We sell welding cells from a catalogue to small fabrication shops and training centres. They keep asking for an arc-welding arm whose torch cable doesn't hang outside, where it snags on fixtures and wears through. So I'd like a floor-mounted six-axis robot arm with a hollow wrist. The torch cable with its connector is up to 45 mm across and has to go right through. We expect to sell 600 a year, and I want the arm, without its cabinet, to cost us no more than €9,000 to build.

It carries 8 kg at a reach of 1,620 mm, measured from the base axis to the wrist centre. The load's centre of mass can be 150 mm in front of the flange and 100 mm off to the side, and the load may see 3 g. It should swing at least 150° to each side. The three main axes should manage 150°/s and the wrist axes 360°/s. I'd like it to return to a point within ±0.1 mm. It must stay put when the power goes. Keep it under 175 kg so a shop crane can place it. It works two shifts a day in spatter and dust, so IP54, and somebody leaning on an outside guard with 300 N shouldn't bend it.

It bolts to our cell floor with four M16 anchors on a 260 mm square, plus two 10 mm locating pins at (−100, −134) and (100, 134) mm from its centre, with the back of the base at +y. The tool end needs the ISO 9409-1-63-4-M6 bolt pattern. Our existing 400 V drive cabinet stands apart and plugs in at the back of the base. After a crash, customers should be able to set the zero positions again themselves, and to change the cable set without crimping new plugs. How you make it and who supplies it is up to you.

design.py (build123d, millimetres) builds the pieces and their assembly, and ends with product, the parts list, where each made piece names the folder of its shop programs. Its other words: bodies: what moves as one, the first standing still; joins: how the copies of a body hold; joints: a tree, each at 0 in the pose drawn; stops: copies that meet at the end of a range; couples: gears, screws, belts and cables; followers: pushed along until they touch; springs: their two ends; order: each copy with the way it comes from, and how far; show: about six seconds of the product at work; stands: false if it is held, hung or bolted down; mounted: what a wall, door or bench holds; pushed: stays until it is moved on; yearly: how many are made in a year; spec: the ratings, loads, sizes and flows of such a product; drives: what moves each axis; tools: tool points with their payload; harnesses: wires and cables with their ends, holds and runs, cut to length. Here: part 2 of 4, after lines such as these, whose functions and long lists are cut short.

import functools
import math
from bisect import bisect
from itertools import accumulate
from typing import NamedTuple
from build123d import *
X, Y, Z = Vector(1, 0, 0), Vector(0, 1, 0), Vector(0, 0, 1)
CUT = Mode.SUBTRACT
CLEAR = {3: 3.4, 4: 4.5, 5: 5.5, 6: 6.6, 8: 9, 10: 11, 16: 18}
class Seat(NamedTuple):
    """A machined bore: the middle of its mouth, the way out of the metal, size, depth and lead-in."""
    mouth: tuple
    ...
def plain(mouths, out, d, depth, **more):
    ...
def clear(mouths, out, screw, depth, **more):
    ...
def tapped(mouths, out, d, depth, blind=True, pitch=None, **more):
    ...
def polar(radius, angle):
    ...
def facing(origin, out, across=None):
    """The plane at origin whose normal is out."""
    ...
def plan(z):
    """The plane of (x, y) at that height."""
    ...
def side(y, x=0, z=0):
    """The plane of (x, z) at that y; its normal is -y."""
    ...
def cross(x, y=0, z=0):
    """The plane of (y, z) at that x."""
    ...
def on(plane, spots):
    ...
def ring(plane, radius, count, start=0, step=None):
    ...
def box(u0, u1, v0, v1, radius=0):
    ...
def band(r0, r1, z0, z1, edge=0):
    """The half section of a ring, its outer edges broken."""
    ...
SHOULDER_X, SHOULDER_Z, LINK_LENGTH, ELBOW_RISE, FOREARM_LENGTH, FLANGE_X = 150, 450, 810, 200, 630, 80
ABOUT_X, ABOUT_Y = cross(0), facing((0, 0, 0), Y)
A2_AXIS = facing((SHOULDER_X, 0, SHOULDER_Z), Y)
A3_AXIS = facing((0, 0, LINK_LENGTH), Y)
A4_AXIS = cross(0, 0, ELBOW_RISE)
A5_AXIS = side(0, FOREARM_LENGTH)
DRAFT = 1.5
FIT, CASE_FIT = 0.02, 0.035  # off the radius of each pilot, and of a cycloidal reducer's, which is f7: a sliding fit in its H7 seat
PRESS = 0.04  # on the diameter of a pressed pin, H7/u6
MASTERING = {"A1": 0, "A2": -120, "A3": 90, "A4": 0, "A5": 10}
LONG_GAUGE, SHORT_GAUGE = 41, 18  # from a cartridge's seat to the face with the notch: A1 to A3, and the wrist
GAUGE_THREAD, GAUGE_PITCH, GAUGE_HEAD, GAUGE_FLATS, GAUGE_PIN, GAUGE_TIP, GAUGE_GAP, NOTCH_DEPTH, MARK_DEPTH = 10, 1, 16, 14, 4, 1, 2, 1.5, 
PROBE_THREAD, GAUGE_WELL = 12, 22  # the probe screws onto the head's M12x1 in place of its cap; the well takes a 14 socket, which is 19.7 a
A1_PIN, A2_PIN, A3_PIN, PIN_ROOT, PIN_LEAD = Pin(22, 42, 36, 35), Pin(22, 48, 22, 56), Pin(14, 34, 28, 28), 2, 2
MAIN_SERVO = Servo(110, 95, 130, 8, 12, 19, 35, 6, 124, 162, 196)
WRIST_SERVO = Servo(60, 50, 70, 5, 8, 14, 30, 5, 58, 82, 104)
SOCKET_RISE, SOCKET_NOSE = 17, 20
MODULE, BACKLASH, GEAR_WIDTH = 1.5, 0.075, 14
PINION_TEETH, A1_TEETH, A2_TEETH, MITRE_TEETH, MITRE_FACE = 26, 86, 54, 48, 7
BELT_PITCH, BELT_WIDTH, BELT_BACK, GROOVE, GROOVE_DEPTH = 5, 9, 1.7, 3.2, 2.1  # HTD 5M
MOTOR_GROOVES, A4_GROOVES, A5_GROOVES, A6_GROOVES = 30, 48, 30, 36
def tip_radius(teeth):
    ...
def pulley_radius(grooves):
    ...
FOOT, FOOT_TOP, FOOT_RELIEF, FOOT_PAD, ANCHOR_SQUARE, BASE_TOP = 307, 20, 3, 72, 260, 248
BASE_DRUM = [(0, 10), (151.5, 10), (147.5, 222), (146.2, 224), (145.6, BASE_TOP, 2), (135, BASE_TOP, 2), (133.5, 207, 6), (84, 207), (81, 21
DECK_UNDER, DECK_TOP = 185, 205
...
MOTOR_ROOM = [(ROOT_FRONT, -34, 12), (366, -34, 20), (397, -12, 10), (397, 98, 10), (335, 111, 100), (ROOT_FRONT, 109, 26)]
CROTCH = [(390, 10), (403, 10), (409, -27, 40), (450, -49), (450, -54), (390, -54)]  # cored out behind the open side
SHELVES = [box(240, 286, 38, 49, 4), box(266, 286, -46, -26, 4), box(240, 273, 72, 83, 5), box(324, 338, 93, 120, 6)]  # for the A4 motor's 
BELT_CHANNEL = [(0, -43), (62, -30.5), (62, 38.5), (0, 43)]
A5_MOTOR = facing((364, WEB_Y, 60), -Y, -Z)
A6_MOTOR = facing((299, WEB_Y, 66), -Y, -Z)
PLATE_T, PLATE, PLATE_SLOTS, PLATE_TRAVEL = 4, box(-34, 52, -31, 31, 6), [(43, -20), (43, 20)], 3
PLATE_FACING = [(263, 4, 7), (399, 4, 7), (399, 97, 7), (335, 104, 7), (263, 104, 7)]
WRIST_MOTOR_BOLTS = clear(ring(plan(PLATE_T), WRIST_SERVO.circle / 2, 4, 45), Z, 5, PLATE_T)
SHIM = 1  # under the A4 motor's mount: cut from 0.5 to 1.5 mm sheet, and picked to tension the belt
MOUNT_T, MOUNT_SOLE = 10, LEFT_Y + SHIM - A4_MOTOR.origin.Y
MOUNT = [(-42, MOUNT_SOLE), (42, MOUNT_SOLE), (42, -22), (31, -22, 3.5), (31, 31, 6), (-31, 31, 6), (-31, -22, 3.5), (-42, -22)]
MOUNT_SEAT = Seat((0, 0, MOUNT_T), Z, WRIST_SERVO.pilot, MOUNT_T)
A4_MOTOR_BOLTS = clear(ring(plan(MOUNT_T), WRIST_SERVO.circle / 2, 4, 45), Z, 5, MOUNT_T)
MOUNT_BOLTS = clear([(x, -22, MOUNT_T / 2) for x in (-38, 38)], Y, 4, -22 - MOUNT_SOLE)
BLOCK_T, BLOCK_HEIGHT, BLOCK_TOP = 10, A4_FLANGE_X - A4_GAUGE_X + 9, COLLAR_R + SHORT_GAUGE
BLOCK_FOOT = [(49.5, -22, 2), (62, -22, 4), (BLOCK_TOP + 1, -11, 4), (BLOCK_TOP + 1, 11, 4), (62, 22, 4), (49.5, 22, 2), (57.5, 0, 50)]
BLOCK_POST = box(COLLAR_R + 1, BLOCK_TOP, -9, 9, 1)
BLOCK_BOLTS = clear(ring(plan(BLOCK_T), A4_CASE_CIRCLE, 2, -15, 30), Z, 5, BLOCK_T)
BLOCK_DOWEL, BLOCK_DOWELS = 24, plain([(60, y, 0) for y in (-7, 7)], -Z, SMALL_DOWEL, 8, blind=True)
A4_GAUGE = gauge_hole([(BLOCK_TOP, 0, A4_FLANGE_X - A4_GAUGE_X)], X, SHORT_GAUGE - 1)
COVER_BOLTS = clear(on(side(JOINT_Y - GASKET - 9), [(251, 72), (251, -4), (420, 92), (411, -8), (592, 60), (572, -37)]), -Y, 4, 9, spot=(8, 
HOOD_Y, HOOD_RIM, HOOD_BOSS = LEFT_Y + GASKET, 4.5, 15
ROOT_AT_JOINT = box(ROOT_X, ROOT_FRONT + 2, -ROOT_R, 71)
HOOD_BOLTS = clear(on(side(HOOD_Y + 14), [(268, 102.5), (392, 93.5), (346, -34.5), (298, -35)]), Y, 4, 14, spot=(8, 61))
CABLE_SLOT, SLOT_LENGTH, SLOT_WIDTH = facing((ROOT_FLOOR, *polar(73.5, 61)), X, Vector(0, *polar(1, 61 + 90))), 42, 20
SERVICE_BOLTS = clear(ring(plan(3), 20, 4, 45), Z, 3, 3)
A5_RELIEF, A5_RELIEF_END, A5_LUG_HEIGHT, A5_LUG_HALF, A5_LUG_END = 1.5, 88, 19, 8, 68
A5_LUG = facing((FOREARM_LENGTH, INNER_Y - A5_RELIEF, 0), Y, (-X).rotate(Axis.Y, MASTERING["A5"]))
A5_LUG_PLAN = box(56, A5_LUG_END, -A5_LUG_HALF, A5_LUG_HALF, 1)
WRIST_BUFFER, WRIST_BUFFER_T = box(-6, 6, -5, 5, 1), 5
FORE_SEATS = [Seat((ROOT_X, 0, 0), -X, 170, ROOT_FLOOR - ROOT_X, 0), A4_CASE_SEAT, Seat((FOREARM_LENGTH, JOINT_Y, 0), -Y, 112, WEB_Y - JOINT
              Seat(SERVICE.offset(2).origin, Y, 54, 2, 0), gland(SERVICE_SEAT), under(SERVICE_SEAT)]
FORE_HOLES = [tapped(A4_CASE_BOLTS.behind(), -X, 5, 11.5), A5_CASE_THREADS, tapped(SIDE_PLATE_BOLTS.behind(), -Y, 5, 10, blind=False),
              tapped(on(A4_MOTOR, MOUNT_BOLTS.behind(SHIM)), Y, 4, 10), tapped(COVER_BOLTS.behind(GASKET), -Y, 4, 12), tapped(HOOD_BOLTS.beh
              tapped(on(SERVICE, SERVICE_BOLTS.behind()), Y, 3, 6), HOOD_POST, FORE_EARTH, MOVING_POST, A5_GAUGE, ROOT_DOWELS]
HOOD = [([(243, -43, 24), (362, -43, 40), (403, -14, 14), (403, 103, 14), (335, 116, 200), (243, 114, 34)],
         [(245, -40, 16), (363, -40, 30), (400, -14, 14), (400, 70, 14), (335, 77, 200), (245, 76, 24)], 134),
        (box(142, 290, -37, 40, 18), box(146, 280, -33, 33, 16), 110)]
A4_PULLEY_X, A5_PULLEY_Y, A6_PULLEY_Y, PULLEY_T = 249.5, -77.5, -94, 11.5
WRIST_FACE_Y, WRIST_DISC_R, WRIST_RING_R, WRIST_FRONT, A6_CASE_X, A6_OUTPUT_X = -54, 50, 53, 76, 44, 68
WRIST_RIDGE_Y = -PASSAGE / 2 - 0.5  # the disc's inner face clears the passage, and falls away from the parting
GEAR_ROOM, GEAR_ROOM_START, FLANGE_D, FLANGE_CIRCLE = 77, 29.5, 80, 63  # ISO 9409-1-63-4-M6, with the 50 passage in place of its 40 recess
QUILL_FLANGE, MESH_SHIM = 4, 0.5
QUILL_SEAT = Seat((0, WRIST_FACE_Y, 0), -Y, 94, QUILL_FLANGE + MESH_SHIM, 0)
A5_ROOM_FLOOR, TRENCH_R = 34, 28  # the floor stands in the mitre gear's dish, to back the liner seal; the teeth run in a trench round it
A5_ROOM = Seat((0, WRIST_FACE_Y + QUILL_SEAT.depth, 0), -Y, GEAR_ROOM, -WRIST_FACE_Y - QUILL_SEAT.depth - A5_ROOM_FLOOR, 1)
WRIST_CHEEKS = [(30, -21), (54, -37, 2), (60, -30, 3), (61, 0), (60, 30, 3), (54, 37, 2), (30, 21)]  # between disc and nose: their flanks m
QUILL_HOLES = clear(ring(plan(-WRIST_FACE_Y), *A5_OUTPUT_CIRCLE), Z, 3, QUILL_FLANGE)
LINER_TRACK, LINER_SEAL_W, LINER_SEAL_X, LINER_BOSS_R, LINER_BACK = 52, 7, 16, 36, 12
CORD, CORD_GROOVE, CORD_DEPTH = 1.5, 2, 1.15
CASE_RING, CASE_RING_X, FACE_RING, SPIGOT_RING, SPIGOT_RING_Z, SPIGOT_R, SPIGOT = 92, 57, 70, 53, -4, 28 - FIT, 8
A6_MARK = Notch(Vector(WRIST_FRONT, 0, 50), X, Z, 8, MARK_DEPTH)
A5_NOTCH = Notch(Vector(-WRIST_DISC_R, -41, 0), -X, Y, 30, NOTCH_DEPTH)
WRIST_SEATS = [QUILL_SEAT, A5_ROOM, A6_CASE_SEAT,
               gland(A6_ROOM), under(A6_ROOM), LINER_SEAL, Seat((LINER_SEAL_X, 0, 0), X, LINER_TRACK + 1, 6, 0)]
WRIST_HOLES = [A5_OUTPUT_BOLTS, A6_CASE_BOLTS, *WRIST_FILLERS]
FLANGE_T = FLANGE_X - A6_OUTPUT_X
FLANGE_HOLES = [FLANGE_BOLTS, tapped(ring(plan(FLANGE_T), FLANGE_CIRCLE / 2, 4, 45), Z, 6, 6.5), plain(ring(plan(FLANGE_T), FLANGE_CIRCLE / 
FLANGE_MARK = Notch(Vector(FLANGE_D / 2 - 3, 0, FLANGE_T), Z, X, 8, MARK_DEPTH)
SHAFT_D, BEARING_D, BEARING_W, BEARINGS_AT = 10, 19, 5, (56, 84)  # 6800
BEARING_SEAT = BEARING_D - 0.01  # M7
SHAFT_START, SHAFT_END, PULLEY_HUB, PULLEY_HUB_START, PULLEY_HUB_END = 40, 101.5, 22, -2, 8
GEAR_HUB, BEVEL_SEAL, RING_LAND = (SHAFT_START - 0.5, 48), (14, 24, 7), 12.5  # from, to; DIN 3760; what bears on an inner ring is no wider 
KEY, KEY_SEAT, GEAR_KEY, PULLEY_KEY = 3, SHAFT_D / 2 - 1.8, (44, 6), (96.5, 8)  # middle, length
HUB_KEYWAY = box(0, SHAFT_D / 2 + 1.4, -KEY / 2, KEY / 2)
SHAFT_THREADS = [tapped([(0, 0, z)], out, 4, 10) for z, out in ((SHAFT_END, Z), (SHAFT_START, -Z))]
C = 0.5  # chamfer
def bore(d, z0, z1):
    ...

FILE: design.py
def steps(z0, *lands):
    """An outside of lands (diameter, to z), chamfered at both ends."""
    points, z = [], z0
    for d, to in lands:
        points += [(d / 2, z), (d / 2, to)]
        z = to
    (r0, _), (r1, _) = points[0], points[-1]
    return [(r0 - C, z0), (r0, z0 + C), *points[1:-1], (r1, z - C), (r1 - C, z)]


def cord_groove(r, z):
    """An O-ring's groove in an outside of that radius."""
    low, high = z - CORD_GROOVE / 2, z + CORD_GROOVE / 2
    return [(r, low), (r - CORD_DEPTH, low), (r - CORD_DEPTH, high), (r, high)]


def pulley_lands(grooves, z):
    """Ten millimetres of teeth, then the flange that guides the belt."""
    d = 2 * pulley_radius(grooves)
    return (d, z + 10), (round(d + 5), z + 11.5)


SLEEVE_R = SLEEVE_SEAT.d / 2 - FIT
SLEEVE = ([*steps(-4, (80, 0), (2 * SLEEVE_R, SLEEVE_LENGTH))[:-2], (SLEEVE_R, SLEEVE_LENGTH - SLEEVE_LEAD[1]), (SLEEVE_R - SLEEVE_LEAD[0], SLEEVE_LENGTH)],
          [(26, -4), (24, -2), (24, SLEEVE_LENGTH - C), (24 + C, SLEEVE_LENGTH)])
PINION = (steps(PINION_START, (PINION_HUB, PINION_FACE), (2 * tip_radius(PINION_TEETH), MAIN_SERVO.reach)), bore(MAIN_SERVO.shaft, PINION_START, MAIN_SERVO.reach))
A1_WHEEL = (steps(0, (2 * tip_radius(A1_TEETH), GEAR_WIDTH)), bore(A1_GEAR_BORE, 0, GEAR_WIDTH))
A2_WHEEL = (steps(0, (2 * tip_radius(A2_TEETH), GEAR_WIDTH)), bore(A2_GEAR_BORE, 0, GEAR_WIDTH))
COVER_RING = (steps(0, (2 * DRUM_R - 0.2, RING_WIDTH)), [(DRUM_R - 1.2, 0), (DRUM_R - RING_T, RING_RAMP), *bore(2 * (DRUM_R - RING_T), 0, RING_WIDTH)[2:]])
GUIDE = ([(GUIDE_TUBE / 2, 0), (GUIDE_TUBE / 2, GUIDE_LENGTH)], [(PASSAGE / 2 + 0.8, 0), (PASSAGE / 2, 2), (PASSAGE / 2, GUIDE_LENGTH - 2), (PASSAGE / 2 + 0.8, GUIDE_LENGTH)])
MOTOR_PULLEY = (steps(0, *pulley_lands(MOTOR_GROOVES, 0), (26, 20)), bore(WRIST_SERVO.shaft, 0, 20))
A4_PULLEY = (steps(0, *pulley_lands(A4_GROOVES, 0)), bore(58, 0, 11.5))
A5_PULLEY = (steps(0, *pulley_lands(A5_GROOVES, 0)), bore(28, 0, 11.5))
A6_PULLEY = (steps(PULLEY_HUB_START, (PULLEY_HUB, 0), *pulley_lands(A6_GROOVES, 0)),
             [*bore(SHAFT_D, PULLEY_HUB_START, 0)[:2], (SHAFT_D / 2, PULLEY_HUB_END), (9, PULLEY_HUB_END), *bore(18, 0, 11.5)[2:]])
COLLAR_ENDS, COLLAR_BORE = (BEARINGS_AT[1] + BEARING_W, PULLEY_HUB_START - A6_PULLEY_Y), SHAFT_D + 0.1
THRUST_COLLAR = ([(RING_LAND / 2, COLLAR_ENDS[0]), (RING_LAND / 2, COLLAR_ENDS[0] + C), (PULLEY_HUB / 2, COLLAR_ENDS[0] + 1), (PULLEY_HUB / 2, COLLAR_ENDS[1])], None)
CABLE_TUBE_SHAPE = (steps(CABLE_TUBE_END, (CABLE_TUBE, TUBE_SEAT.mouth[2]), (TUBE_SEAT.d + 1.5 * PRESS, BAY_HOLE.mouth[2] - C)), bore(CABLE_TUBE_BORE, CABLE_TUBE_END, BAY_HOLE.mouth[2] - C))
QUILL_GROOVE, QUILL_RING = (GEAR_ROOM / 2 - CORD_DEPTH, 45, 45 + CORD_GROOVE), 74.5  # its floor's radius, from, to; its O-ring's bore
SEAL_FLOOR = GEAR_HUB[1] + BEVEL_SEAL[2]
SPACER_ENDS = (BEARINGS_AT[0] + BEARING_W, BEARINGS_AT[1])  # the spacer is lapped 0.02 shorter than the quill's shoulders, which preloads the bearings
QUILL = (steps(43, (GEAR_ROOM - 2 * FIT, 50), (QUILL_SEAT.d - 0.4, 54), (34 - 2 * FIT, 58), (24, 89)),
         [*bore(66, 43, 48)[:2], (33, GEAR_HUB[1]), *bore(BEVEL_SEAL[1], GEAR_HUB[1], 0)[:2], (BEVEL_SEAL[1] / 2, SEAL_FLOOR), *bore(BEARING_SEAT, SEAL_FLOOR, 0)[:2],
          (BEARING_SEAT / 2, SPACER_ENDS[0]), (8.3, SPACER_ENDS[0]), (8.3, SPACER_ENDS[1]), (BEARING_SEAT / 2, SPACER_ENDS[1]), *bore(BEARING_SEAT, 0, COLLAR_ENDS[0])[2:]])
JOURNAL_R, TRACK_R = (SHAFT_D - 0.01) / 2, BEVEL_SEAL[0] / 2
BEVEL_SHAFT = ([(JOURNAL_R - C, SHAFT_START), (JOURNAL_R, SHAFT_START + C), (JOURNAL_R, GEAR_HUB[1]), (TRACK_R, GEAR_HUB[1]), (TRACK_R, BEARINGS_AT[0] - 2), (RING_LAND / 2, BEARINGS_AT[0]),
                (JOURNAL_R, BEARINGS_AT[0]), (JOURNAL_R, SHAFT_END - C), (JOURNAL_R - C, SHAFT_END)], None)
SPACER, SPACER_BORE = (steps(SPACER_ENDS[0], (13.5, SPACER_ENDS[1])), None), SHAFT_D + 0.2
# Both seal tracks start with a lead-in
LINER_END = LINER_BACK + 2 - A6_OUTPUT_X
TOOL_FLANGE = ([(LINER_TRACK / 2 - 0.4, LINER_END), (LINER_TRACK / 2, LINER_END + 1.5), (LINER_TRACK / 2, LINER_END + 11), (GUIDE_TUBE / 2, LINER_END + 12),
                (GUIDE_TUBE / 2, -SPIGOT), (SPIGOT_R - C, -SPIGOT), (SPIGOT_R, C - SPIGOT), (SPIGOT_R, 0), (FLANGE_D / 2 - 0.8, 0), (FLANGE_D / 2, 1.5),
                (FLANGE_D / 2, FLANGE_T - C), (FLANGE_D / 2 - C, FLANGE_T)], [(PASSAGE / 2 + 0.2, LINER_END), (PASSAGE / 2, LINER_END + C), *bore(PASSAGE, 0, FLANGE_T)[2:]])
SERVICE_CAP = (steps(-4, (30 - 0.1, 0), (52, 3)), None)
GAUGE_TOP, GAUGE_STUD, GAUGE_NOSE, GAUGE_RELIEF, GAUGE_BORE = 11, 8, 8, 8.5, GAUGE_PIN + 0.03
GAUGE_HEXAGON, GAUGE_CLEAR, PROBE_RELIEF = 4.5, 10, (10.5, 1.6)  # its height; from the nose to the notched face; diameter, width
GAUGE_CHAMBER = Seat((0, 0, GAUGE_TOP), Z, 7.5, 10, 0)
CLIP_GROOVE, CLIP_D, CLIP_T, CLIP_SLOT, CLIP_MOUTH = 3.2, 7, 0.6, 0.7, 2.7  # DIN 6799
SPRING_WIRE, SPRING_D, SPRING_COILS, SPRING_FREE, SPRING_FITTED = 0.4, 6, 5, 11, 7.5  # 1 N holds the pin back, 1.9 N has it in the notch
SPRING_FOOT = GAUGE_TOP - GAUGE_CHAMBER.depth
MOTOR_PULLEY_GRUB = tapped([(-13, 0, 16)], -X, 4, 7, blind=False)
A4_PULLEY_BOLTS, A5_PULLEY_BOLTS = [clear(ring(plan(0), r, 6), -Z, 3, 11.5) for r in (32, 17.5)]
RING_HOLES = [tapped([(*polar(DRUM_R, a), DRUM_SCREW_X[1] - DRUM_END + RING_WIDTH)], polar(1, a), 4, RING_T + 1, blind=False) for a in DRUM_SCREW_ANGLES]


def stop_pin(pin):
    r, big = pin.d / 2, (pin.shank + PRESS) / 2
    root = [(big, -C), (big - C, 0), (r + PIN_ROOT, 0), (r + 0.3 * PIN_ROOT, 0.3 * PIN_ROOT), (r, PIN_ROOT)] if pin.shank > pin.d else []
    return [(pin.shank / 2 - C, -pin.depth), (big, PIN_LEAD - pin.depth), *root, (r if root else big, pin.height - C), (r - C, pin.height)], None


def gauge_clips(reach):
    """The undersides of a pin's two clips: one stops it under the cartridge, the other sits on the spring."""
    return GAUGE_CLEAR - reach - CLIP_T, SPRING_FOOT + SPRING_FITTED


def gauge_body(reach):
    nose = [(GAUGE_NOSE, -GAUGE_STUD)] if reach > SHORT_GAUGE else []
    return steps(GAUGE_CLEAR - reach, *nose, (GAUGE_THREAD, 0), (GAUGE_HEAD, GAUGE_HEXAGON), (PROBE_THREAD, GAUGE_TOP)), None


def gauge_pin(reach):
    tip, top = GAUGE_GAP - reach, GAUGE_TOP + 0.8
    return [(GAUGE_TIP / 2, tip), (GAUGE_PIN / 2, tip + 3), (GAUGE_PIN / 2, top - C), (GAUGE_PIN / 2 - C, top)], None


# ================================================================ Sketches and features
def outline(corners, plane=Plane.XY):
    """A face within corners (u, v) or (u, v, radius)."""
    points, ends = [Vector(c[0], c[1]) for c in corners], []
    for k, (corner, p) in enumerate(zip(corners, points)):
        radius = corner[2] if len(corner) > 2 else 0
        a, b = (points[k - 1] - p).normalized(), (points[(k + 1) % len(points)] - p).normalized()
        if radius:
            half = math.acos(a.dot(b)) / 2
            ends.append((p + a * (radius / math.tan(half)), p + (a + b).normalized() * (radius / math.sin(half) - radius), p + b * (radius / math.tan(half))))
        else:
            ends.append((p,))
    edges = []
    for last, this in zip(ends[-1:] + ends, ends):
        edges += [Edge.make_line(last[-1], this[0])] + ([Edge.make_three_point_arc(*this)] if len(this) > 1 else [])
    return plane * Face(Wire(edges))


def inset(corners, by):
    """Anticlockwise corners, moved inward."""
    points, out = [Vector(c[0], c[1]) for c in corners], []
    for k, (corner, p) in enumerate(zip(corners, points)):
        a, b = (p - points[k - 1]).normalized(), (points[(k + 1) % len(points)] - p).normalized()
        q = p + Z.cross(a + b) * (by / (1 + a.dot(b)))
        radius = corner[2] if len(corner) > 2 else 0
        out.append((q.X, q.Y, radius and max(radius - by * math.copysign(1, a.cross(b).Z), 1)))
    return out


def lean(height, angle=DRAFT):
    return abs(height) * math.tan(math.radians(angle))


def turn(profile, axis=Plane.XY, mode=Mode.ADD):
    """Revolves a half section (radius, height) about the normal of axis."""
    revolve(outline(profile, Plane(axis.origin, axis.x_dir, -axis.y_dir)), Axis(axis.origin, axis.z_dir), mode=mode)


def turned(shape):
    outside, inside = shape
    turn(outside + (inside[::-1] if inside else [(0, outside[-1][1]), (0, outside[0][1])]))


def rod(d, z0, z1, axis=Plane.XY, mode=Mode.ADD):
    turn(band(0, d / 2, z0, z1), axis, mode)


def pad(corners, plane, height, mode=Mode.ADD):
    extrude(outline(corners, plane), height, dir=plane.z_dir, mode=mode)


def frustum(lower, upper, plane, height, edge=0, mode=Mode.ADD):
    """From one outline straight to another, the far edge rounded."""
    top = plane.offset(height)
    with BuildPart() as body:
        loft([outline(lower, plane), outline(upper, top)], ruled=True)
        if edge:
            fillet([e for e in body.edges() if abs(top.to_local_coords(e @ 0.5).Z) < 1e-4], edge)
    add(body.part, mode=mode)


def drafted(corners, plane, height, edge=0, mode=Mode.ADD):
    frustum(corners, inset(corners, lean(height)), plane, height, edge, mode)


def boss(top, out, d, length, mode=Mode.ADD):
    """A round boss that widens from its face."""
    turn([(0, 0), (0, -length), (d / 2 + lean(length, 2), -length), (d / 2, 0)], facing(top, out), mode)


def drill(*patterns):
    for h in patterns:
        r, core = h.d / 2, (h.d - h.pitch) / 2
        mouth = [(0, h.spot[1]), (h.spot[0] / 2, h.spot[1]), (h.spot[0] / 2, 0), (r, 0)] if h.spot else [(0, 0.5), (r, 0.5)]
        if h.sunk:
            mouth[2:] = [(r, h.spot[1] - h.spot[0] / 2 + r)]
        run_out = [(core, -h.depth), (core, -h.drilled)] if h.pitch else []
        end = [(r, -h.depth), *run_out, (0, -h.drilled - 0.6 * core)] if h.blind else [(r, -h.depth - 0.5), (0, -h.depth - 0.5)]
        with BuildPart() as hole:
            turn(mouth + end)
        add([facing(p, h.out).location * hole.part for p in h.mouths], mode=CUT)


def sink(*seats):
    for s in seats:
        r = s.d / 2
        mouth = [(r + s.lead + 0.5, 0.5), (r, -s.lead)] if s.lead else [(r, 0.5)]
        turn([(0, 0.5), *mouth, (r, -s.depth), (0, -s.depth)], facing(s.mouth, s.out), CUT)


def scribe(*notches):
    for n in notches:
        end = Plane(n.at - n.along * n.length / 2, n.out, n.along)
        pad([(-n.depth, 0), (0.5, -n.depth - 0.5), (0.5, n.depth + 0.5)], end, n.length, CUT)


def sector(radius, half):
    """A fan about +x that covers that radius."""
    return [(0, 0), *(polar(1.2 * radius, a) for a in (-half, 0, half))]


def section(x, y0, y1, z0, z1, n, slope):
    """The outline across X at x: y0 to y1 wide on the parting. n: 2 an ellipse, 3 full, 6 nearly square. Both halves lean in by slope, the draft."""
    y, half, edges = (y0 + y1) / 2, (y1 - y0) / 2, []
    for high in (z1, z0):
        slant = min(slope * abs(high), 0.6 * half)
        turns = [k * math.pi / 400 for k in range(401)]
        rise = [abs(math.sin(t)) ** (2 / n) if 0 < k < 400 else 0 for k, t in enumerate(turns)]
        fine = [(x, y + (half - slant * r) * math.copysign(abs(math.cos(t)) ** (2 / n), math.cos(t)), high * r) for t, r in zip(turns, rise)]
        run = [0, *accumulate(math.dist(a, b) for a, b in zip(fine, fine[1:]))]
        spots = [(bisect(run, s := run[-1] * k / 16) - 1, s) for k in range(1, 16)]
        points = [fine[0], *(Vector(fine[i]) + (Vector(fine[i + 1]) - fine[i]) * ((s - run[i]) / (run[i + 1] - run[i])) for i, s in spots), fine[-1]]
        ways = [Vector(0, -slant, way * high).normalized() * (run[-1] / 16) for way in (1, -1)]
        edges.append(Edge.make_spline([Vector(p) for p in points], ways, parameters=list(range(17)), scale=False))
    return Wire(edges)


def even(rows, count):
    """Rows at even steps, on curves that pass through the given ones and never overshoot them."""
    gaps = [math.hypot(b[0] - a[0], max(abs(v - u) for u, v in zip(a[1:5], b[1:5]))) for a, b in zip(rows, rows[1:])]
    rates = [[(v - u) / h for u, v in zip(a, b)] for a, b, h in zip(rows, rows[1:], gaps)]
    slopes = [rates[0], *([2 * p * q / (p + q) if p * q > 0 else 0 for p, q in zip(a, b)] for a, b in zip(rates, rates[1:])), rates[-1]]
    out = []
    for i in range(count):
        s, k = i * sum(gaps) / (count - 1), 0
        while k < len(gaps) - 1 and s > gaps[k]:
            s, k = s - gaps[k], k + 1
        t, h = s / gaps[k], gaps[k]
        out.append([(1 + 2 * t) * (1 - t) ** 2 * a + t * (1 - t) ** 2 * h * p + t * t * (3 - 2 * t) * b + t * t * (t - 1) * h * q
                    for a, b, p, q in zip(rows[k], rows[k + 1], slopes[k], slopes[k + 1])])
    return out


def sculpted(rows, at, wall=0, count=20):
    """A smooth solid through rows (x, y0, y1, z0, z1, n) in the plane at; with wall, the room inside it."""
    if wall:
        near = [(rows[max(k - 1, 0)], rows[min(k + 1, len(rows) - 1)]) for k in range(len(rows))]
        rows = [(r[0], *(r[i] + wall * math.hypot(1, (b[i] - a[i]) / (b[0] - a[0])) * (1 if i % 2 else -1) for i in range(1, 5)), r[5]) for r, (a, b) in zip(rows, near)]
    return Solid.make_loft([at * section(*r, lean(1)) for r in even(rows, count)])


UPRIGHT = Plane((0, 0, 0), Z, Y)  # rows rise along z and part on y = 0
EDGEWISE = Plane((0, 0, 0), Z, -X)  # rows rise along z and part on x = 0


# ================================================================ Castings: the outer body, its cores, and the machined piece
@functools.cache
def base_body():
    half, corner = FOOT / 2, (FOOT - ANCHOR_SQUARE) / 2
    with BuildPart() as body:
        drafted(box(-half, half, -half, half, corner), plan(FOOT_RELIEF), FOOT_TOP - FOOT_RELIEF, 3)
        for quarter in range(4):
            sole = box(half - FOOT_PAD, half - 0.5, half - FOOT_PAD, half - 0.5, corner)
            drafted(sole, plan(FOOT_RELIEF).rotated((0, 0, 90 * quarter)), -FOOT_RELIEF)
        turn(BASE_DRUM)
        # Connector box and the stop pin's boss at the rear
        frustum(box(-PANEL_HALF - 6, PANEL_HALF + 6, 90, PANEL_Y), box(-PANEL_HALF - 1, PANEL_HALF + 1, 90, PANEL_Y), plan(FOOT_RELIEF), PANEL_HIGH)
        drafted(A1_STOP_BOSS, plan(FOOT_RELIEF + PANEL_HIGH), A1_STOP.mouth[2] - FOOT_RELIEF - PANEL_HIGH, 3)
    return body.part


@functools.cache
def base_core():
    with BuildPart() as core:
        turn(BASE_ROOM)
        pad(PANEL_WINDOW, side(PANEL_Y + 35), 120)
        pad(PANEL_ROOM, side(PANEL_Y - 18), 70)
    return core.part


def make_base():
    with BuildPart() as base:
        add(base_body())
        add(base_core(), mode=CUT)
        sink(*BASE_SEATS)
        drill(*BASE_HOLES)
        turn(band(*CARRIER_GROOVE[:2], DECK_TOP - CARRIER_GROOVE[2], DECK_TOP), mode=CUT)
        scribe(A1_NOTCH)
    return base.part


def motor_bay(floor):
    """The open room beside the cowl, where the A1 motor stands and the harness leaves."""
    half = MAIN_SERVO.square / 2 + 4
    with BuildPart() as bay:
        pad([(COWL_FRONT, 6), (COWL_FRONT, 60), (60, 90), (60, 190), (-170, 190), (-170, -36), (-74, -36, 8), (-74, 6)], plan(floor), 68)
        pad([(COWL_FRONT - 2, 7), (COWL_FRONT - 2, 189), (-169, 189), (-169, -35), (-75, -35, 8), (-75, 7)], plan(floor + 60), 150)
        pad(box(-half, half, -half, half, 22), A1_MOTOR.offset(COLUMN_DECK - floor), -208)
    return bay.part


def a1_boss(stock=0):
    with BuildPart() as seat:
        rod(A1_BOSS, -stock, 4, A1_MOTOR)
        for ear in A1_EARS:
            rod(20, -4, stock, facing(ear, Z))
        boss(COLUMN_EARTH.mouths[0] + Z * 2, Z, 14, 6)
        rod(BAY_BOSS, BAY_FLOOR - 2, BAY_HOLE.mouth[2] + BAY_HOLE.depth)
    return seat.part


@functools.cache
def column_body():
    half = MAIN_SERVO.square / 2 + 3
    with BuildPart() as body:
        add(sculpted(COWL, UPRIGHT))
        turn([(0, -3), (102, -3), (106, -120), (0, -120)], A2_AXIS, CUT)
        turn(COLUMN_DISC)
        turn(SHOULDER_DOME, A2_AXIS)
        drafted(box(-half, half, -half, half, 16), A2_MOTOR.offset(A2_MOTOR_Y), -A2_MOTOR_Y)
        pad(A1_PAD, plan(BAY_FLOOR), -34)
        for way in (-1, 1):
            drafted(STOP_LUG, side(0), -way * STOP_LUG_WIDTH / 2)
            pad([(way * (STOP_LUG_WIDTH / 2 + lean(2, LUG_BEVEL)), LUG_STRIKE + 2), (way * (STOP_LUG_WIDTH / 2 - lean(16, LUG_BEVEL)), LUG_STRIKE - 16), (way * STOP_LUG_WIDTH, LUG_STRIKE - 16)],
                cross(STOP_LUG[0][0]), 50, CUT)
            frustum(*LUG_BLEND[:2], side(way * LUG_BLEND[2]), way * (LUG_BLEND[2] - LUG_BLEND[3]))
            drafted(GAUGE_LUG, side(0), way * 15)
        for way in (-10, 19):
            drafted(box(100, A2_GAUGE_R + 16, -16, 16, 10), facing(A2_AXIS.origin, -Y, X.rotate(Axis.Y, MASTERING["A2"])), way)
        boss(A2_STOP.mouth - Y * 2, -Y, 34, 56)
        for face in FORK_PADS:
            frustum(FORK_PAD, inset(FORK_PAD, -lean(34)), face, -34)
        for mouth in A2_FILLERS.mouths:
            boss(mouth + Y * 2, Y, 24, 22)
        for hole in COWL_HOLES:
            boss(hole.mouths[0], -Y, 18, 24)
    return body.part


@functools.cache
def column_cores():
    with BuildPart() as gear_room:
        turn([(0, 215), (88, 215), (88, 276), (71, 277, 3), (70, 298, 3), (45, 298), (42, 295), (14, 295), (14, 326), (0, 326)])
        pad(FILLER_POCKET, plan(275), 23)
        rod(48, -3, 38, A1_MOTOR)
    with BuildPart() as shoulder_room:
        turn([(0, -45), (75, -45), (77, 0), (76, 58, 12), (48, 71, 10), (0, 72)], A2_AXIS)
        turn([(0, -30), (23, -30), (24, 0), (24, 40), (0, 40)], A2_MOTOR)
    with BuildPart() as cowl_room:
        add(sculpted(COWL[:-1], UPRIGHT, COWL_WALL))
        pad([(-150, -120), (150, -120), (150, 52), (COWL_FRONT + COWL_WALL, 52), (COWL_FRONT + COWL_WALL, 20), (-150, 20)], plan(BAY_FLOOR), 155, Mode.INTERSECT)
        rod(228, -100, 100, A2_AXIS, CUT)
        rod(A2_STOP_BOSS, -A2_STOP_GRIP, 20, facing(A2_STOP.mouth, -Y), CUT)
        add(motor_bay(BAY_FLOOR))
    return gear_room.part, shoulder_room.part, cowl_room.part


def make_column():
    with BuildPart() as column:
        add(column_body())
        *gear_rooms, cowl_room = column_cores()
        add(cowl_room, mode=CUT)
        add(a1_boss())
        add(gear_rooms, mode=CUT)
        sink(*COLUMN_SEATS)
        drill(*COLUMN_HOLES)
    return column.part


def link_rows():
    """The link arm's rows, closed at each end by a barrel about its axis."""
    def barrel(row, tip, way):
        z, outer, inner, r = row
        return [(z + way * r * math.cos(a), outer + (tip - outer) * math.cos(a), inner, r * math.sin(a)) for a in map(math.radians, range(6, 90, 12))]
    rows = barrel(LINK_ROWS[0], LINK_TIPS[0], -1) + LINK_ROWS + barrel(LINK_ROWS[-1], LINK_TIPS[1], 1)[::-1]
    return [(z, outer, inner, -half, half, LINK_FULLNESS) for z, outer, inner, half in rows]


@functools.cache
def link_body():
    with BuildPart() as body:
        add(sculpted(link_rows(), EDGEWISE, count=64))
        rod(A2_HUB, -85, A2_HUB_Y, ABOUT_Y)
        rod(A3_HUB, -82, A3_HUB_Y, A3_AXIS)
        boss(A3_STOP.mouth, Y, 50, 48)
        for notch in LINK_NOTCHES:
            turn([(0, 0), (0, -36), (13, -36), (7, 0)], facing(notch.at, Y))
    return body.part

@functools.cache
def link_core():
    with BuildPart() as core:
        add(sculpted([(z, outer, inner, -half, half, 4.5) for z, outer, inner, half in LINK_ROOM], EDGEWISE, count=36))
        for corners, floor in LINK_POCKETS:
            pad(box(-70, 70, corners[0][1] - 6.5, corners[2][1] + 10), side(floor + 6), 40, CUT)
        for seat in LINK_CLAMPS:
            pad(box(-70, 70, -11, 11), seat, -25, CUT)
        for axis, d, floor in LINK_MOUTHS:
            turn([(0, floor - 3), (d / 2 - 1, floor - 3, 3), (d / 2 + 3, -200), (0, -200)], axis)
        rod(64, -200, -100, facing((0, 0, LINK_LENGTH - 32), Y))
        for z in CORE_HOLES:
            rod(CORE_HOLE, -150, -75, facing((0, 0, z), Y))
    return core.part


def make_link_arm():
    with BuildPart() as link:
        add(link_body())
        add(link_core(), mode=CUT)
        for corners, floor in LINK_POCKETS:
            pad(corners, side(floor), 30, CUT)
        sink(*LINK_SEATS)
        drill(*LINK_HOLES)
        scribe(*LINK_NOTCHES)
    return link.part


@functools.cache
def arm_body():
    low, high = ELBOW_RISE - 100, ELBOW_RISE + 100
    with BuildPart() as body:
        turn(DRUM_SPOOL, A4_AXIS)
        back = [(0, low), (DRUM_BACK[0], low), (DRUM_BACK[1], high), (0, high)]
        for way in (-100, 100):
            frustum(back, inset(back, -lean(way)), side(0), way, mode=CUT)
        add(sculpted(NECK, UPRIGHT, count=10))
        for way in GUARD_PAD:
            frustum(box(-38, 72, -28, 0), box(-37, 71, -27, 0), Plane(GUARD.origin, GUARD.y_dir, Y), way)
        for way in (-A3_CASE_Y, -A3_EAR_Y):
            drafted(A3_EAR, side(0), way)
        rod(140, A3_MOTOR_Y, 70, ABOUT_Y, CUT)
        turn(ELBOW_CUP, ABOUT_Y)
        boss(ARM_EARTH.mouths[0] + Y * 2, Y, 14, 6)
        drafted(A3_WELL_RIB, side(A3_MOTOR_Y), -25)
        for way in (-BRACKET_Y, -40):
            drafted(STOP_BOSS, side(0), way)
        turn([(0, A3_CASE_Y), (77, A3_CASE_Y), (78, -60), (0, -60)], ABOUT_Y, CUT)
    return body.part


@functools.cache
def arm_cores():
    with BuildPart() as drum_room:
        turn(DRUM_ROOM, A4_AXIS)
        frustum(box(8, 62, -6, 36, 12), box(49, 70, -36, 40, 10), plan(82), 62)
    with BuildPart() as gear_room:
        turn([(0, -70), (57, -70), (59, 0), (58.5, 12, 3), (22, 12), (21, 70), (0, 70)], ABOUT_Y)
    return drum_room.part, gear_room.part


def make_arm_housing():
    with BuildPart() as housing:
        add(arm_body())
        for core in arm_cores():
            add(core, mode=CUT)
        sink(*ARM_SEATS)
        drill(*ARM_HOLES)
        pad(sector(COLLAR_R, SHOE_ANGLE + RING_SWING), STOP_RING_PLANE, STOP_RING_T, CUT)
        scribe(A4_NOTCH)
    return housing.part


FORE_JOINT = inset(FORE_SIDE, lean(JOINT_Y))


def fore_cutaway():
    """The open side of the forearm, where the torch cable runs to the wrist."""
    with BuildPart() as gap:
        pad(FORE_CUTAWAY, plan(-100), 240)
    return gap.part


@functools.cache
def forearm_body():
    with BuildPart() as body:
        drafted(FORE_SIDE, side(0), -JOINT_Y)
        drafted(FORE_SIDE, side(0), -LEFT_Y)
        add(fore_cutaway(), mode=CUT)
        drafted(inset(A5_LUG_PLAN, -2.5), A5_LUG, A5_LUG_HEIGHT)
        turn(FORE_ROOT, ABOUT_X)
        for corners, height in ROOT_LUGS:
            drafted(corners, side(0), height, 3)
        frustum(box(COVER_START, 260, -70, 70), box(COVER_START - lean(20), 260, -70, 70), side(JOINT_Y), 20, mode=CUT)
    return body.part


@functools.cache
def forearm_core():
    window = WRIST_SERVO.square / 2 + 1.5
    with BuildPart() as rims:
        pad(box(*RIM_SPAN, -100, 140), side(INNER_Y), 60)
        pad(inset(FORE_JOINT, RIM), side(INNER_Y), 60, CUT)
    with BuildPart() as belt_room:
        pad(inset(FORE_JOINT, WALL), side(INNER_Y - 6), 45)
        add(rims.part, mode=CUT)
        pad(box(200, 402, -80, 140), side(INNER_Y), INNER_Y - WEB_Y, CUT)
        pad(box(500, 720, -90, 100), side(INNER_Y), INNER_Y - WEB_Y - 1, CUT)
        rod(118, 0, -WEB_Y + 2, A5_AXIS, CUT)
        pad(inset(PLATE_FACING, 1), side(INNER_Y), INNER_Y - WEB_Y + 2, CUT)
        for mouth in COVER_BOLTS.mouths:
            rod(18, -60, 30, facing(mouth, -Y), CUT)
    with BuildPart() as core:
        pad(MOTOR_ROOM, side(LEFT_Y + 30), LEFT_Y + 30 - WEB_Y - 9)
        for shelf in SHELVES:
            pad(shelf, side(LEFT_Y + 30), 45, CUT)
        turn([(0, ROOT_X - 30), (82, ROOT_X - 30), (82, ROOT_FLOOR - 3), (45, ROOT_FLOOR - 3), (45, ROOT_FRONT + 6), (56, ROOT_FRONT + 10), (56, 358, 34),
              (FELT_SEAT / 2, FELT_X), (0, FELT_X)], ABOUT_X)
        pad([(A6_MOTOR.origin.X - window - 1, A6_MOTOR.origin.Z - window), (A5_MOTOR.origin.X - window - 1, A6_MOTOR.origin.Z - window),
             (A5_MOTOR.origin.X - window - 1, A5_MOTOR.origin.Z - window), (A5_MOTOR.origin.X + window + 1, A5_MOTOR.origin.Z - window, 3),
             (A5_MOTOR.origin.X + window + 1, A5_MOTOR.origin.Z + window, 3), (A6_MOTOR.origin.X + window + 1, A5_MOTOR.origin.Z + window),
             (A6_MOTOR.origin.X + window + 1, A6_MOTOR.origin.Z + window), (A6_MOTOR.origin.X - window - 1, A6_MOTOR.origin.Z + window, 3)], side(-50), 30)
        pad(CROTCH, plan(0), 88)
        rod(FELT_SEAT + 2 * WALL, FELT_X - 2, 460, ABOUT_X, CUT)
        rod(FELT_SEAT, FELT_X - 10, 450, ABOUT_X)
        for mouth in HOOD_BOLTS.behind(GASKET):
            turn([(0, -32), (10, -20), (10, 40), (0, 40)], facing(mouth, Y), CUT)
        rod(90, 40, 80, A5_AXIS)
        pad(BELT_CHANNEL, cross(ROOT_FRONT - 2), 19)
        add(belt_room.part)
    return core.part


def make_forearm():
    with BuildPart() as relief:
        pad(box(-80, A5_RELIEF_END, -80, 80), A5_LUG, A5_LUG_HEIGHT + 1)
        pad(A5_LUG_PLAN, A5_LUG, A5_LUG_HEIGHT + 1, CUT)
    with BuildPart() as forearm:
        add(forearm_body())
        add(forearm_core(), mode=CUT)
        pad(PLATE_FACING, side(WEB_Y), WEB_Y - JOINT_Y + 2, CUT)
        add(relief.part, mode=CUT)
        sink(*FORE_SEATS)
        drill(*FORE_HOLES)
        slot((0, 0), 0, SLOT_LENGTH - SLOT_WIDTH, SLOT_WIDTH, CABLE_SLOT, ROOT_FRONT - ROOT_FLOOR + 2)
    return forearm.part


COVER_FACE, COVER_DEPTH = side(JOINT_Y - GASKET), JOINT_Y - GASKET - COVER_Y


def belt_cover_body():
    with BuildPart() as body:
        drafted(FORE_JOINT, COVER_FACE, COVER_DEPTH, COVER_EDGE)
    return body.part


def belt_cover_core():
    with BuildPart() as room:
        drafted(inset(FORE_JOINT, COVER_WALL), COVER_FACE, COVER_DEPTH - COVER_WALL, COVER_EDGE - COVER_WALL)
        for mouth in COVER_BOLTS.behind(1):
            boss(mouth, Y, 15, COVER_DEPTH, CUT)
    return room.part


def make_belt_cover():
    with BuildPart() as cover:
        add(belt_cover_body())
        add(belt_cover_core(), mode=CUT)
        drill(COVER_BOLTS)
    return cover.part


def motor_cover_body():
    with BuildPart() as body:
        for lower, upper, crown in HOOD:
            frustum(lower, upper, side(HOOD_Y), HOOD_Y - crown, 12)
    return body.part


def hood_room(lower, upper, crown, mode=Mode.ADD):
    frustum(inset(lower, HOOD_RIM), inset(upper, COVER_WALL), side(HOOD_Y), HOOD_Y - crown + COVER_WALL, 8, mode)


def round_root(gap, mode=Mode.ADD):
    """The drum and the forearm's root, grown by that gap."""
    turn([(0, 100), (ROOT_R + gap, 100), (ROOT_R + gap, ROOT_FRONT + gap, 9 + gap), (0, ROOT_FRONT + 6 + gap)], ABOUT_X, mode)


def motor_cover_core():
    with BuildPart() as room:
        hood_room(*HOOD[1])
        pad(box(0, 140, -60, 60), cross(COVER_START), 60, CUT)
        hood_room(*HOOD[0])
        for mouth in HOOD_BOLTS.behind(1):
            boss(mouth, -Y, HOOD_BOSS, 110, CUT)
        round_root(HOOD_GAP)
    return room.part


def make_motor_cover():
    with BuildPart() as cover:
        add(motor_cover_body())
        add(motor_cover_core(), mode=CUT)
        drill(HOOD_BOLTS)
    return cover.part


@functools.cache
def wrist_body():
    r, eaves = WRIST_DISC_R, WRIST_RIDGE_Y - lean(WRIST_DISC_R, 1.2)
    with BuildPart() as body:
        turn([(0, PASSAGE / 2), (r, PASSAGE / 2, 4.5), (r, -WRIST_FACE_Y), (0, -WRIST_FACE_Y)], side(0))
        pad([(eaves, -r), (0, -r), (0, r), (eaves, r), (WRIST_RIDGE_Y, 0)], cross(-r), 2 * r, CUT)
        turn([(0, LINER_BACK - 1.5), (LINER_BOSS_R, LINER_BACK + 0.5, 4), (LINER_BOSS_R + 1, 25.2, 3), (WRIST_RING_R, 26.5, 4),
              (WRIST_RING_R, WRIST_FRONT - 5), (WRIST_RING_R - 1.5, WRIST_FRONT), (0, WRIST_FRONT)], ABOUT_X)
        pad(WRIST_CHEEKS, side(-30), -WRIST_FACE_Y - 30)
    return body.part


def make_wrist_body():
    with BuildPart() as wrist:
        add(wrist_body())
        sink(*WRIST_SEATS)
        turn(band(TRENCH_R, GEAR_ROOM / 2, GEAR_ROOM_START, A5_ROOM_FLOOR), side(0), CUT)
        drill(*WRIST_HOLES)
        scribe(A5_NOTCH, A6_MARK)
    return wrist.part


# ================================================================ Sheet pieces
def pierce(mouths, out, d, depth):
    drill(plain(mouths, out, d, depth))


def slot(at, way, length, width, plane, depth):
    with BuildSketch(plane) as shape:
        with Locations(at):
            SlotCenterToCenter(length, width, rotation=way)
    extrude(shape.sketch, depth, mode=CUT)


def make_floor_plate():
    with BuildPart() as plate:
        rod(FLOOR_PLATE, FLOOR_PLATE_Z, FLOOR_PLATE_Z + SHEET)
        drill(*FLOOR_PLATE_HOLES)
    return plate.part


def make_floor_gasket():
    top = FLOOR_PLATE_Z + SHEET
    with BuildPart() as gasket:
        turn(band(FLOOR_OPENING / 2, FLOOR_PLATE / 2, top, top + SPONGE_SHEET))
        pierce(FLOOR_BOLTS.behind(), -Z, FLOOR_BOLTS.d, SPONGE_SHEET)
    return gasket.part


def make_connector_plate():
    with BuildPart() as plate:
        pad(PANEL_OUTLINE, PANEL, PANEL_T)
        pad(INLET_WINDOW, PANEL, PANEL_T, CUT)
        drill(*PANEL_HOLES, *PANEL_THREADS)
    return plate.part


def make_connector_gasket():
    with BuildPart() as gasket:
        pad(PANEL_OUTLINE, PANEL.offset(PANEL_T), SPONGE_SHEET)
        pad(PANEL_WINDOW, PANEL.offset(PANEL_T), SPONGE_SHEET, CUT)
        pierce(PANEL_BOLTS.behind(), Y, PANEL_BOLTS.d, SPONGE_SHEET)
    return gasket.part


def make_cover_gasket():
    with BuildPart() as opening:
        pad(inset(FORE_JOINT, COVER_WALL), side(JOINT_Y), SPONGE_SHEET)
        pierce(COVER_BOLTS.behind(), -Y, 18, SPONGE_SHEET)
    with BuildPart() as gasket:
        pad(FORE_JOINT, side(JOINT_Y), SPONGE_SHEET)
        add(opening.part, mode=CUT)
        pierce(COVER_BOLTS.behind(), -Y, COVER_BOLTS.d, SPONGE_SHEET)
    return gasket.part


def make_hood_gasket():
    # Both its ends run up to the forearm's root, under the sponge strip that goes on from there
    joint = HOOD[0][0]
    with BuildPart() as opening:
        pad(inset(joint, HOOD_RIM + 1), side(LEFT_Y), -GASKET_SHEET)
        pierce(HOOD_BOLTS.behind(), Y, HOOD_BOSS + 1, GASKET_SHEET)
    with BuildPart() as gasket:
        pad(joint, side(LEFT_Y), -GASKET_SHEET)
        add(opening.part, mode=CUT)
        pad(ROOT_AT_JOINT, side(LEFT_Y), -GASKET_SHEET, CUT)
        pierce(HOOD_BOLTS.behind(), Y, HOOD_BOLTS.d, GASKET_SHEET)
    return gasket.part


def make_hose_bracket():
    with BuildPart() as bracket:
        pad(HOSE_BRACKET, side(BRACKET_Y), BRACKET_T)
        pierce(on(side(BRACKET_Y - BRACKET_T), [HOSE_END]), -Y, BRACKET_HOLE, BRACKET_T)
        drill(BRACKET_BOLTS, FITTING_THREADS)
    return bracket.part


def make_cable_arm():
    half = CABLE_TUBE / 2 + 3
    with BuildPart() as arm:
        pad([(-half, -half, 20), (half, -half, 20), (CABLE_ARM_R + 14, -13, 10), (CABLE_ARM_R + 14, 13, 10), (half, half, 20), (-half, half, 20)], Plane.XY, CABLE_ARM_T)
        rod(CABLE_TUBE_BORE, 0, CABLE_ARM_T, mode=CUT)
        drill(CABLE_ARM_BOLTS, CABLE_ARM_THREAD)
    return arm.part


def make_cable_fence():
    back, low, end = FENCE_Y + SHEET, FENCE_TOP - SHEET, FENCE_Y + FENCE_EAR
    with BuildPart() as fence:
        pad([(FENCE_Y, FENCE_LOW), (back, FENCE_LOW), (back, low, SHEET), (end, low), (end, FENCE_TOP), (FENCE_Y, FENCE_TOP, 2 * SHEET)], cross(-FENCE_HALF), 2 * FENCE_HALF)
        pad(box(-FENCE_GAP[0], FENCE_GAP[0], FENCE_GAP[1], FENCE_TOP), side(end), FENCE_EAR, CUT)
        fillet([e for e in fence.edges() if abs(e.length - SHEET) < 1e-6], FENCE_CORNER)
        drill(FENCE_BOLTS)
    return fence.part


def make_elbow_guard():
    (y0, y1), (low, high) = GUARD_Y, GUARD_SPAN
    edge = Plane(GUARD.origin + GUARD.y_dir * high, Y, -GUARD.y_dir)
    with BuildPart() as guard:
        pad([(y0, 0), (y1 - GUARD_T, 0, GUARD_T), (y1 - GUARD_T, GUARD_T - GUARD_LIP), (y1, GUARD_T - GUARD_LIP), (y1, GUARD_T, 2 * GUARD_T), (y0, GUARD_T)], edge, high - low)
        fillet([e for e in guard.edges() if abs(e.length - GUARD_T) < 1e-6], GUARD_CORNER)
        drill(GUARD_BOLTS)
    return guard.part


def drum_shell(first, last):
    gap = math.degrees(DRUM_SEAM / DRUM_R)
    wall = Plane((0, 0, 0), X, (0, *polar(1, first + gap / 2 + 90)))
    revolve(outline(box(DRUM_START, DRUM_END, DRUM_R, DRUM_R + DRUM_T), wall), Axis.X, last - first - gap)
    drill(*DRUM_BOLTS, *RING_BOLTS)


def make_drum_cover():
    with BuildPart() as cover:
        drum_shell(*COVER_SPAN)
    return cover.part


def make_drum_lid():
    start, end, angle = DRUM_NOTCH
    with BuildPart() as lid:
        drum_shell(*LID_SPAN)
        pad([(0, 0), polar(120, LID_SPAN[0]), polar(120, angle)], cross(start), end - start, CUT)
        drill(PROBE_HOLE)
    return lid.part


def make_motor_plate():
    with BuildPart() as plate:
        pad(PLATE, Plane.XY, PLATE_T)
        rod(WRIST_SERVO.pilot + 0.3, 0, PLATE_T, mode=CUT)
        for at in PLATE_SLOTS:
            slot(at, 90, PLATE_TRAVEL, CLEAR[5], Plane.XY, PLATE_T)
        drill(WRIST_MOTOR_BOLTS)
    return plate.part


def make_a4_motor_mount():
    with BuildPart() as mount:
        pad(MOUNT, Plane.XY, MOUNT_T)
        sink(MOUNT_SEAT)
        drill(A4_MOTOR_BOLTS, MOUNT_BOLTS)
    return mount.part


def make_mount_shim():
    with BuildPart() as shim:
        pad(box(MOUNT[0][0], MOUNT[1][0], 0, MOUNT_T, 2), side(MOUNT_SOLE), SHIM)
        pierce(MOUNT_BOLTS.behind(), Y, MOUNT_BOLTS.d, SHIM)
    return shim.part


def make_mesh_shim():
    with BuildPart() as shim:
        turn(band(GEAR_ROOM / 2 + 0.3, QUILL_SEAT.d / 2 - 0.3, -A5_ROOM.mouth[1], MESH_SHIM - A5_ROOM.mouth[1]))
        pierce(QUILL_HOLES.behind(), Z, QUILL_HOLES.d, MESH_SHIM)
    return shim.part


def make_a4_stop_ring():
    with BuildPart() as stop:
        rod(2 * COLLAR_R, 0, STOP_RING_T)
        pad(sector(COLLAR_R, SHOE_ANGLE), Plane.XY, STOP_RING_T, Mode.INTERSECT)
        pad(STOP_TAB, Plane.XY, STOP_RING_T)
        rod(2 * STOP_RING[1], 0, STOP_RING_T)
        rod(2 * STOP_RING[0], 0, STOP_RING_T, mode=CUT)
    return stop.part


def make_a4_stop_block():
    with BuildPart() as block:
        pad(BLOCK_FOOT, Plane.XY, BLOCK_T)
        pad(BLOCK_POST, Plane.XY, BLOCK_HEIGHT)
        drill(BLOCK_BOLTS, BLOCK_DOWELS, A4_GAUGE)
    return block.part


def make_wrist_buffer():
    with BuildPart() as buffer:
        pad(WRIST_BUFFER, Plane.XY, WRIST_BUFFER_T)
    return buffer.part


def make_converter_board():
    with BuildPart() as board:
        pad(box(-BOARD[0] / 2, BOARD[0] / 2, -BOARD[1] / 2, BOARD[1] / 2), Plane.XY, BOARD_T)
        pierce(on(plan(BOARD_T), BOARD_HOLES), Z, BOARD_BOLTS.d, BOARD_T)
    return board.part


# ================================================================ Turned pieces, gears and pulleys
def half_tooth(radius, teeth, backlash=BACKLASH):
    """Half the angle of a 20 degree involute tooth at that radius."""
    pitch, pressure = MODULE * teeth / 2, math.radians(20)
    roll = math.acos(min(pitch * math.cos(pressure) / radius, 1))
    return math.degrees(math.pi / (2 * teeth) - backlash / (2 * pitch) + math.tan(pressure) - pressure - math.tan(roll) + roll)


def spur_teeth(teeth, z0, z1):
    """Cuts the gaps; a tooth stands on +x."""
    pitch, step = MODULE * teeth / 2, 360 / teeth
    root = pitch - 1.25 * MODULE
    radii = (max(pitch * math.cos(math.radians(20)), root + 0.4), pitch, tip_radius(teeth) + 0.1)
    left = [polar(r, half_tooth(r, teeth)) for r in radii]
    right = [polar(r, step - half_tooth(r, teeth)) for r in radii]
    foot = half_tooth(radii[0], teeth) + math.degrees(0.3 / root)
    with BuildPart() as gap:
        with BuildSketch(plan(z0)):
            with BuildLine():
                Polyline(right[0], polar(root, step - foot), polar(root, foot), left[0])
                ThreePointArc(*left)
                Polyline(left[2], polar(radii[2] + 1, step / 2), right[2])
                ThreePointArc(*right)
            make_face()
        extrude(amount=z1 - z0, dir=Z)
    add([place * gap.part for place in PolarLocations(0, teeth).local_locations], mode=CUT)


def belt_grooves(grooves):
    r = pulley_radius(grooves)
    with BuildSketch() as gaps:
        with PolarLocations(r - GROOVE_DEPTH + GROOVE / 2 + 0.5, grooves):
            SlotCenterToCenter(1, GROOVE)
    extrude(gaps.sketch, BELT_WIDTH + 1, mode=CUT)


def key_height(servo):
    return servo.shaft / 2 + servo.key / 2 - 0.5  # DIN 6885


def keyway(servo):
    """DIN 6885, JS9 for the motor's h9 key: both flanks bear, as the torque reverses."""
    pad(box(0, key_height(servo) + 0.3, -servo.key / 2, servo.key / 2), Plane.XY, servo.reach, CUT)


def make_cable_sleeve():
    with BuildPart() as sleeve:
        turned(SLEEVE)
        drill(SLEEVE_BOLTS)
    return sleeve.part


def make_pinion():
    with BuildPart() as pinion:
        turned(PINION)
        spur_teeth(PINION_TEETH, PINION_FACE, MAIN_SERVO.reach)
        keyway(MAIN_SERVO)
        drill(PINION_GRUB)
    return pinion.part


def make_a1_gear():
    with BuildPart() as gear:
        turned(A1_WHEEL)
        drill(A1_GEAR_BOLTS)
        spur_teeth(A1_TEETH, 0, GEAR_WIDTH)
    return gear.part


def make_a2_gear():
    with BuildPart() as gear:
        turned(A2_WHEEL)
        drill(A2_GEAR_BOLTS)
        spur_teeth(A2_TEETH, 0, GEAR_WIDTH)
    return gear.part


def make_cover_ring():
    with BuildPart() as hoop:
        turned(COVER_RING)
        drill(*RING_HOLES)
    return hoop.part


def make_guide_tube():
    with BuildPart() as tube:
        turned(GUIDE)
        drill(GUIDE_HOLE)
    return tube.part


def make_motor_pulley():
    with BuildPart() as pulley:
        turned(MOTOR_PULLEY)
        belt_grooves(MOTOR_GROOVES)
        keyway(WRIST_SERVO)
        drill(MOTOR_PULLEY_GRUB)
    return pulley.part


def make_a4_pulley():
    with BuildPart() as pulley:
        turned(A4_PULLEY)
        belt_grooves(A4_GROOVES)
        drill(A4_PULLEY_BOLTS)
    return pulley.part


def make_a5_pulley():
    with BuildPart() as pulley:
        turned(A5_PULLEY)
        belt_grooves(A5_GROOVES)
        drill(A5_PULLEY_BOLTS)
    return pulley.part

def make_a6_pulley():
    with BuildPart() as pulley:
        turned(A6_PULLEY)
        belt_grooves(A6_GROOVES)
        pad(HUB_KEYWAY, plan(PULLEY_HUB_END), -PULLEY_T, CUT)
    return pulley.part


def make_bearing_quill():
    with BuildPart() as quill:
        turned(QUILL)
        turn(band(QUILL_GROOVE[0], GEAR_ROOM / 2, *QUILL_GROOVE[1:]), mode=CUT)
        drill(QUILL_HOLES)
    return quill.part


def make_bevel_shaft():
    with BuildPart() as shaft:
        turned(BEVEL_SHAFT)
        for z, length in (GEAR_KEY, PULLEY_KEY):
            slot((0, z), 90, length - KEY, KEY, cross(KEY_SEAT), KEY)
        drill(*SHAFT_THREADS)
    return shaft.part


def make_tool_flange():
    with BuildPart() as flange:
        turned(TOOL_FLANGE)
        turn(cord_groove(SPIGOT_R, SPIGOT_RING_Z), mode=CUT)
        drill(*FLANGE_HOLES)
        scribe(FLANGE_MARK)
    return flange.part


def make_service_cap():
    with BuildPart() as cap:
        turned(SERVICE_CAP)
        drill(SERVICE_BOLTS)
    return cap.part


def make_bearing_spacer():
    with BuildPart() as spacer:
        turned(SPACER)
        rod(SPACER_BORE, *SPACER_ENDS, mode=CUT)
    return spacer.part


def make_thrust_collar():
    with BuildPart() as collar:
        turned(THRUST_COLLAR)
        rod(COLLAR_BORE, *COLLAR_ENDS, mode=CUT)
    return collar.part


def make_cable_tube():
    with BuildPart() as tube:
        turned(CABLE_TUBE_SHAPE)
        drill(CABLE_TUBE_THREADS)
    return tube.part


def make_stop_pin(size=A1_PIN):
    with BuildPart() as pin:
        turned(stop_pin(size))
    return pin.part


def make_shoulder_stop_pin():
    return make_stop_pin(A2_PIN)


def make_elbow_stop_pin():
    return make_stop_pin(A3_PIN)


def make_gauge_cartridge(reach=LONG_GAUGE):
    with BuildPart() as gauge:
        turned(gauge_body(reach))
        turn(band(GAUGE_RELIEF / 2, GAUGE_THREAD / 2, -2, 0), mode=CUT)
        rod(GAUGE_BORE, -reach, GAUGE_TOP, mode=CUT)
        sink(GAUGE_CHAMBER)
        turn(band(PROBE_RELIEF[0] / 2, PROBE_THREAD / 2, GAUGE_HEXAGON, GAUGE_HEXAGON + PROBE_RELIEF[1]), mode=CUT)
        hexagon(GAUGE_FLATS, -reach, GAUGE_TOP, Mode.INTERSECT)
    return gauge.part


def make_short_cartridge():
    return make_gauge_cartridge(SHORT_GAUGE)


def make_gauge_pin(reach=LONG_GAUGE):
    lower, upper = gauge_clips(reach)
    with BuildPart() as pin:
        turned(gauge_pin(reach))
        for z in (lower, upper + CLIP_T - CLIP_SLOT):
            turn(band(CLIP_GROOVE / 2, GAUGE_PIN, z, z + CLIP_SLOT), mode=CUT)
    return pin.part


def make_short_gauge_pin():
    return make_gauge_pin(SHORT_GAUGE)


def make_gauge_spring():
    with BuildPart() as spring:
        turn(band(SPRING_D / 2 - SPRING_WIRE, SPRING_D / 2, 0, SPRING_FITTED))
    return spring.part


# ================================================================ Bought: motors
def servo_section(servo):
    """The square frame with its corners open for the screws."""
    half, notch = servo.square / 2, round(servo.circle / math.sqrt(8) - servo.screw)
    corner = [Vector(half, notch), Vector(notch, notch), Vector(notch, half)]
    return [(*tuple(p.rotate(Axis.Z, a))[:2], r) for a in (0, 90, 180, 270) for p, r in zip(corner, (2, servo.screw, 2))]


def make_stator(servo):
    half, mouths = servo.square / 2, ring(Plane.XY, servo.circle / 2, 4, 45)
    with BuildPart() as stator:
        pad(box(-half, half, -half, half, servo.screw + 3), Plane.XY, -servo.flange)
        pad(servo_section(servo), Plane.XY, -servo.stator)
        turn(band(0, servo.pilot / 2 - FIT, -1, 3, 0.3))
        rod(servo.shaft + 3.1, -servo.stator, 3, mode=CUT)
        rod(half + 1, 5.9 - servo.stator, -servo.flange - 3.9, mode=CUT)
        pierce(mouths, Z, servo.screw if servo is WRIST_SERVO else CLEAR[servo.screw], servo.flange)
    return stator.part


def make_rotor(servo):
    with BuildPart() as rotor:
        turn(band(0, servo.shaft / 2 - 0.005, 0, servo.reach, C))
        rod(servo.shaft + 3, 8 - servo.length, PINION_START)
        rod(servo.square / 2, 6 - servo.stator, -servo.flange - 4)
        rod(servo.square * 0.6, 6 - servo.brake, 10 - servo.brake)  # brake disc
        rod(servo.shaft + 12, 8 - servo.length, 18 - servo.length)  # resolver rotor
        pad(box(0, key_height(servo), FIT - servo.key / 2, servo.key / 2 - FIT), plan(9), servo.reach - 11)
    return rotor.part


def make_brake(servo):
    with BuildPart() as brake:
        pad(servo_section(servo), plan(-servo.stator), servo.stator - servo.brake)
        rod(servo.shaft + 5, -servo.brake, 0, mode=CUT)
        rod(servo.square * 0.6 + 2, 5.8 - servo.brake, 10.2 - servo.brake, mode=CUT)
    return brake.part


def make_resolver(servo):
    half = servo.square / 2
    with BuildPart() as cap:
        turn([(0, -servo.length), (half - 5, -servo.length, 4), (half - 5, -servo.brake), (0, -servo.brake)])
        pad(box(0, half, -half / 2 - 4, half / 2 + 4, 3), plan(-servo.brake), servo.brake - servo.length + 2)
        if servo is not WRIST_SERVO:
            turn(band(0, half / 2.5, -servo.length - 8, -servo.length + 2, 2))
            turn(band(0, half / 4, -servo.length - 14, -servo.length, 2))
        rod(servo.shaft + 13, 6 - servo.length, 0, mode=CUT)
    return cap.part


def make_motor_socket():
    """An angled M17 socket that swivels on the motor."""
    with BuildPart() as socket:
        turn([(0, 0), (11, 0), (11, SOCKET_RISE + 12, 6), (0, SOCKET_RISE + 12)])
        rod(19, 0, SOCKET_NOSE, cross(0, 0, SOCKET_RISE))
        rod(15, SOCKET_NOSE - 1, SOCKET_NOSE, cross(0, 0, SOCKET_RISE), CUT)
    return socket.part


def sockets(servo, way):
    """The power and the resolver socket on a motor, their mouths turned that way."""
    return [Plane((servo.square / 2, y, -(a + b) / 2), way, X).location for y, a, b in ((12, servo.stator, servo.brake), (-12, servo.brake, servo.length))]
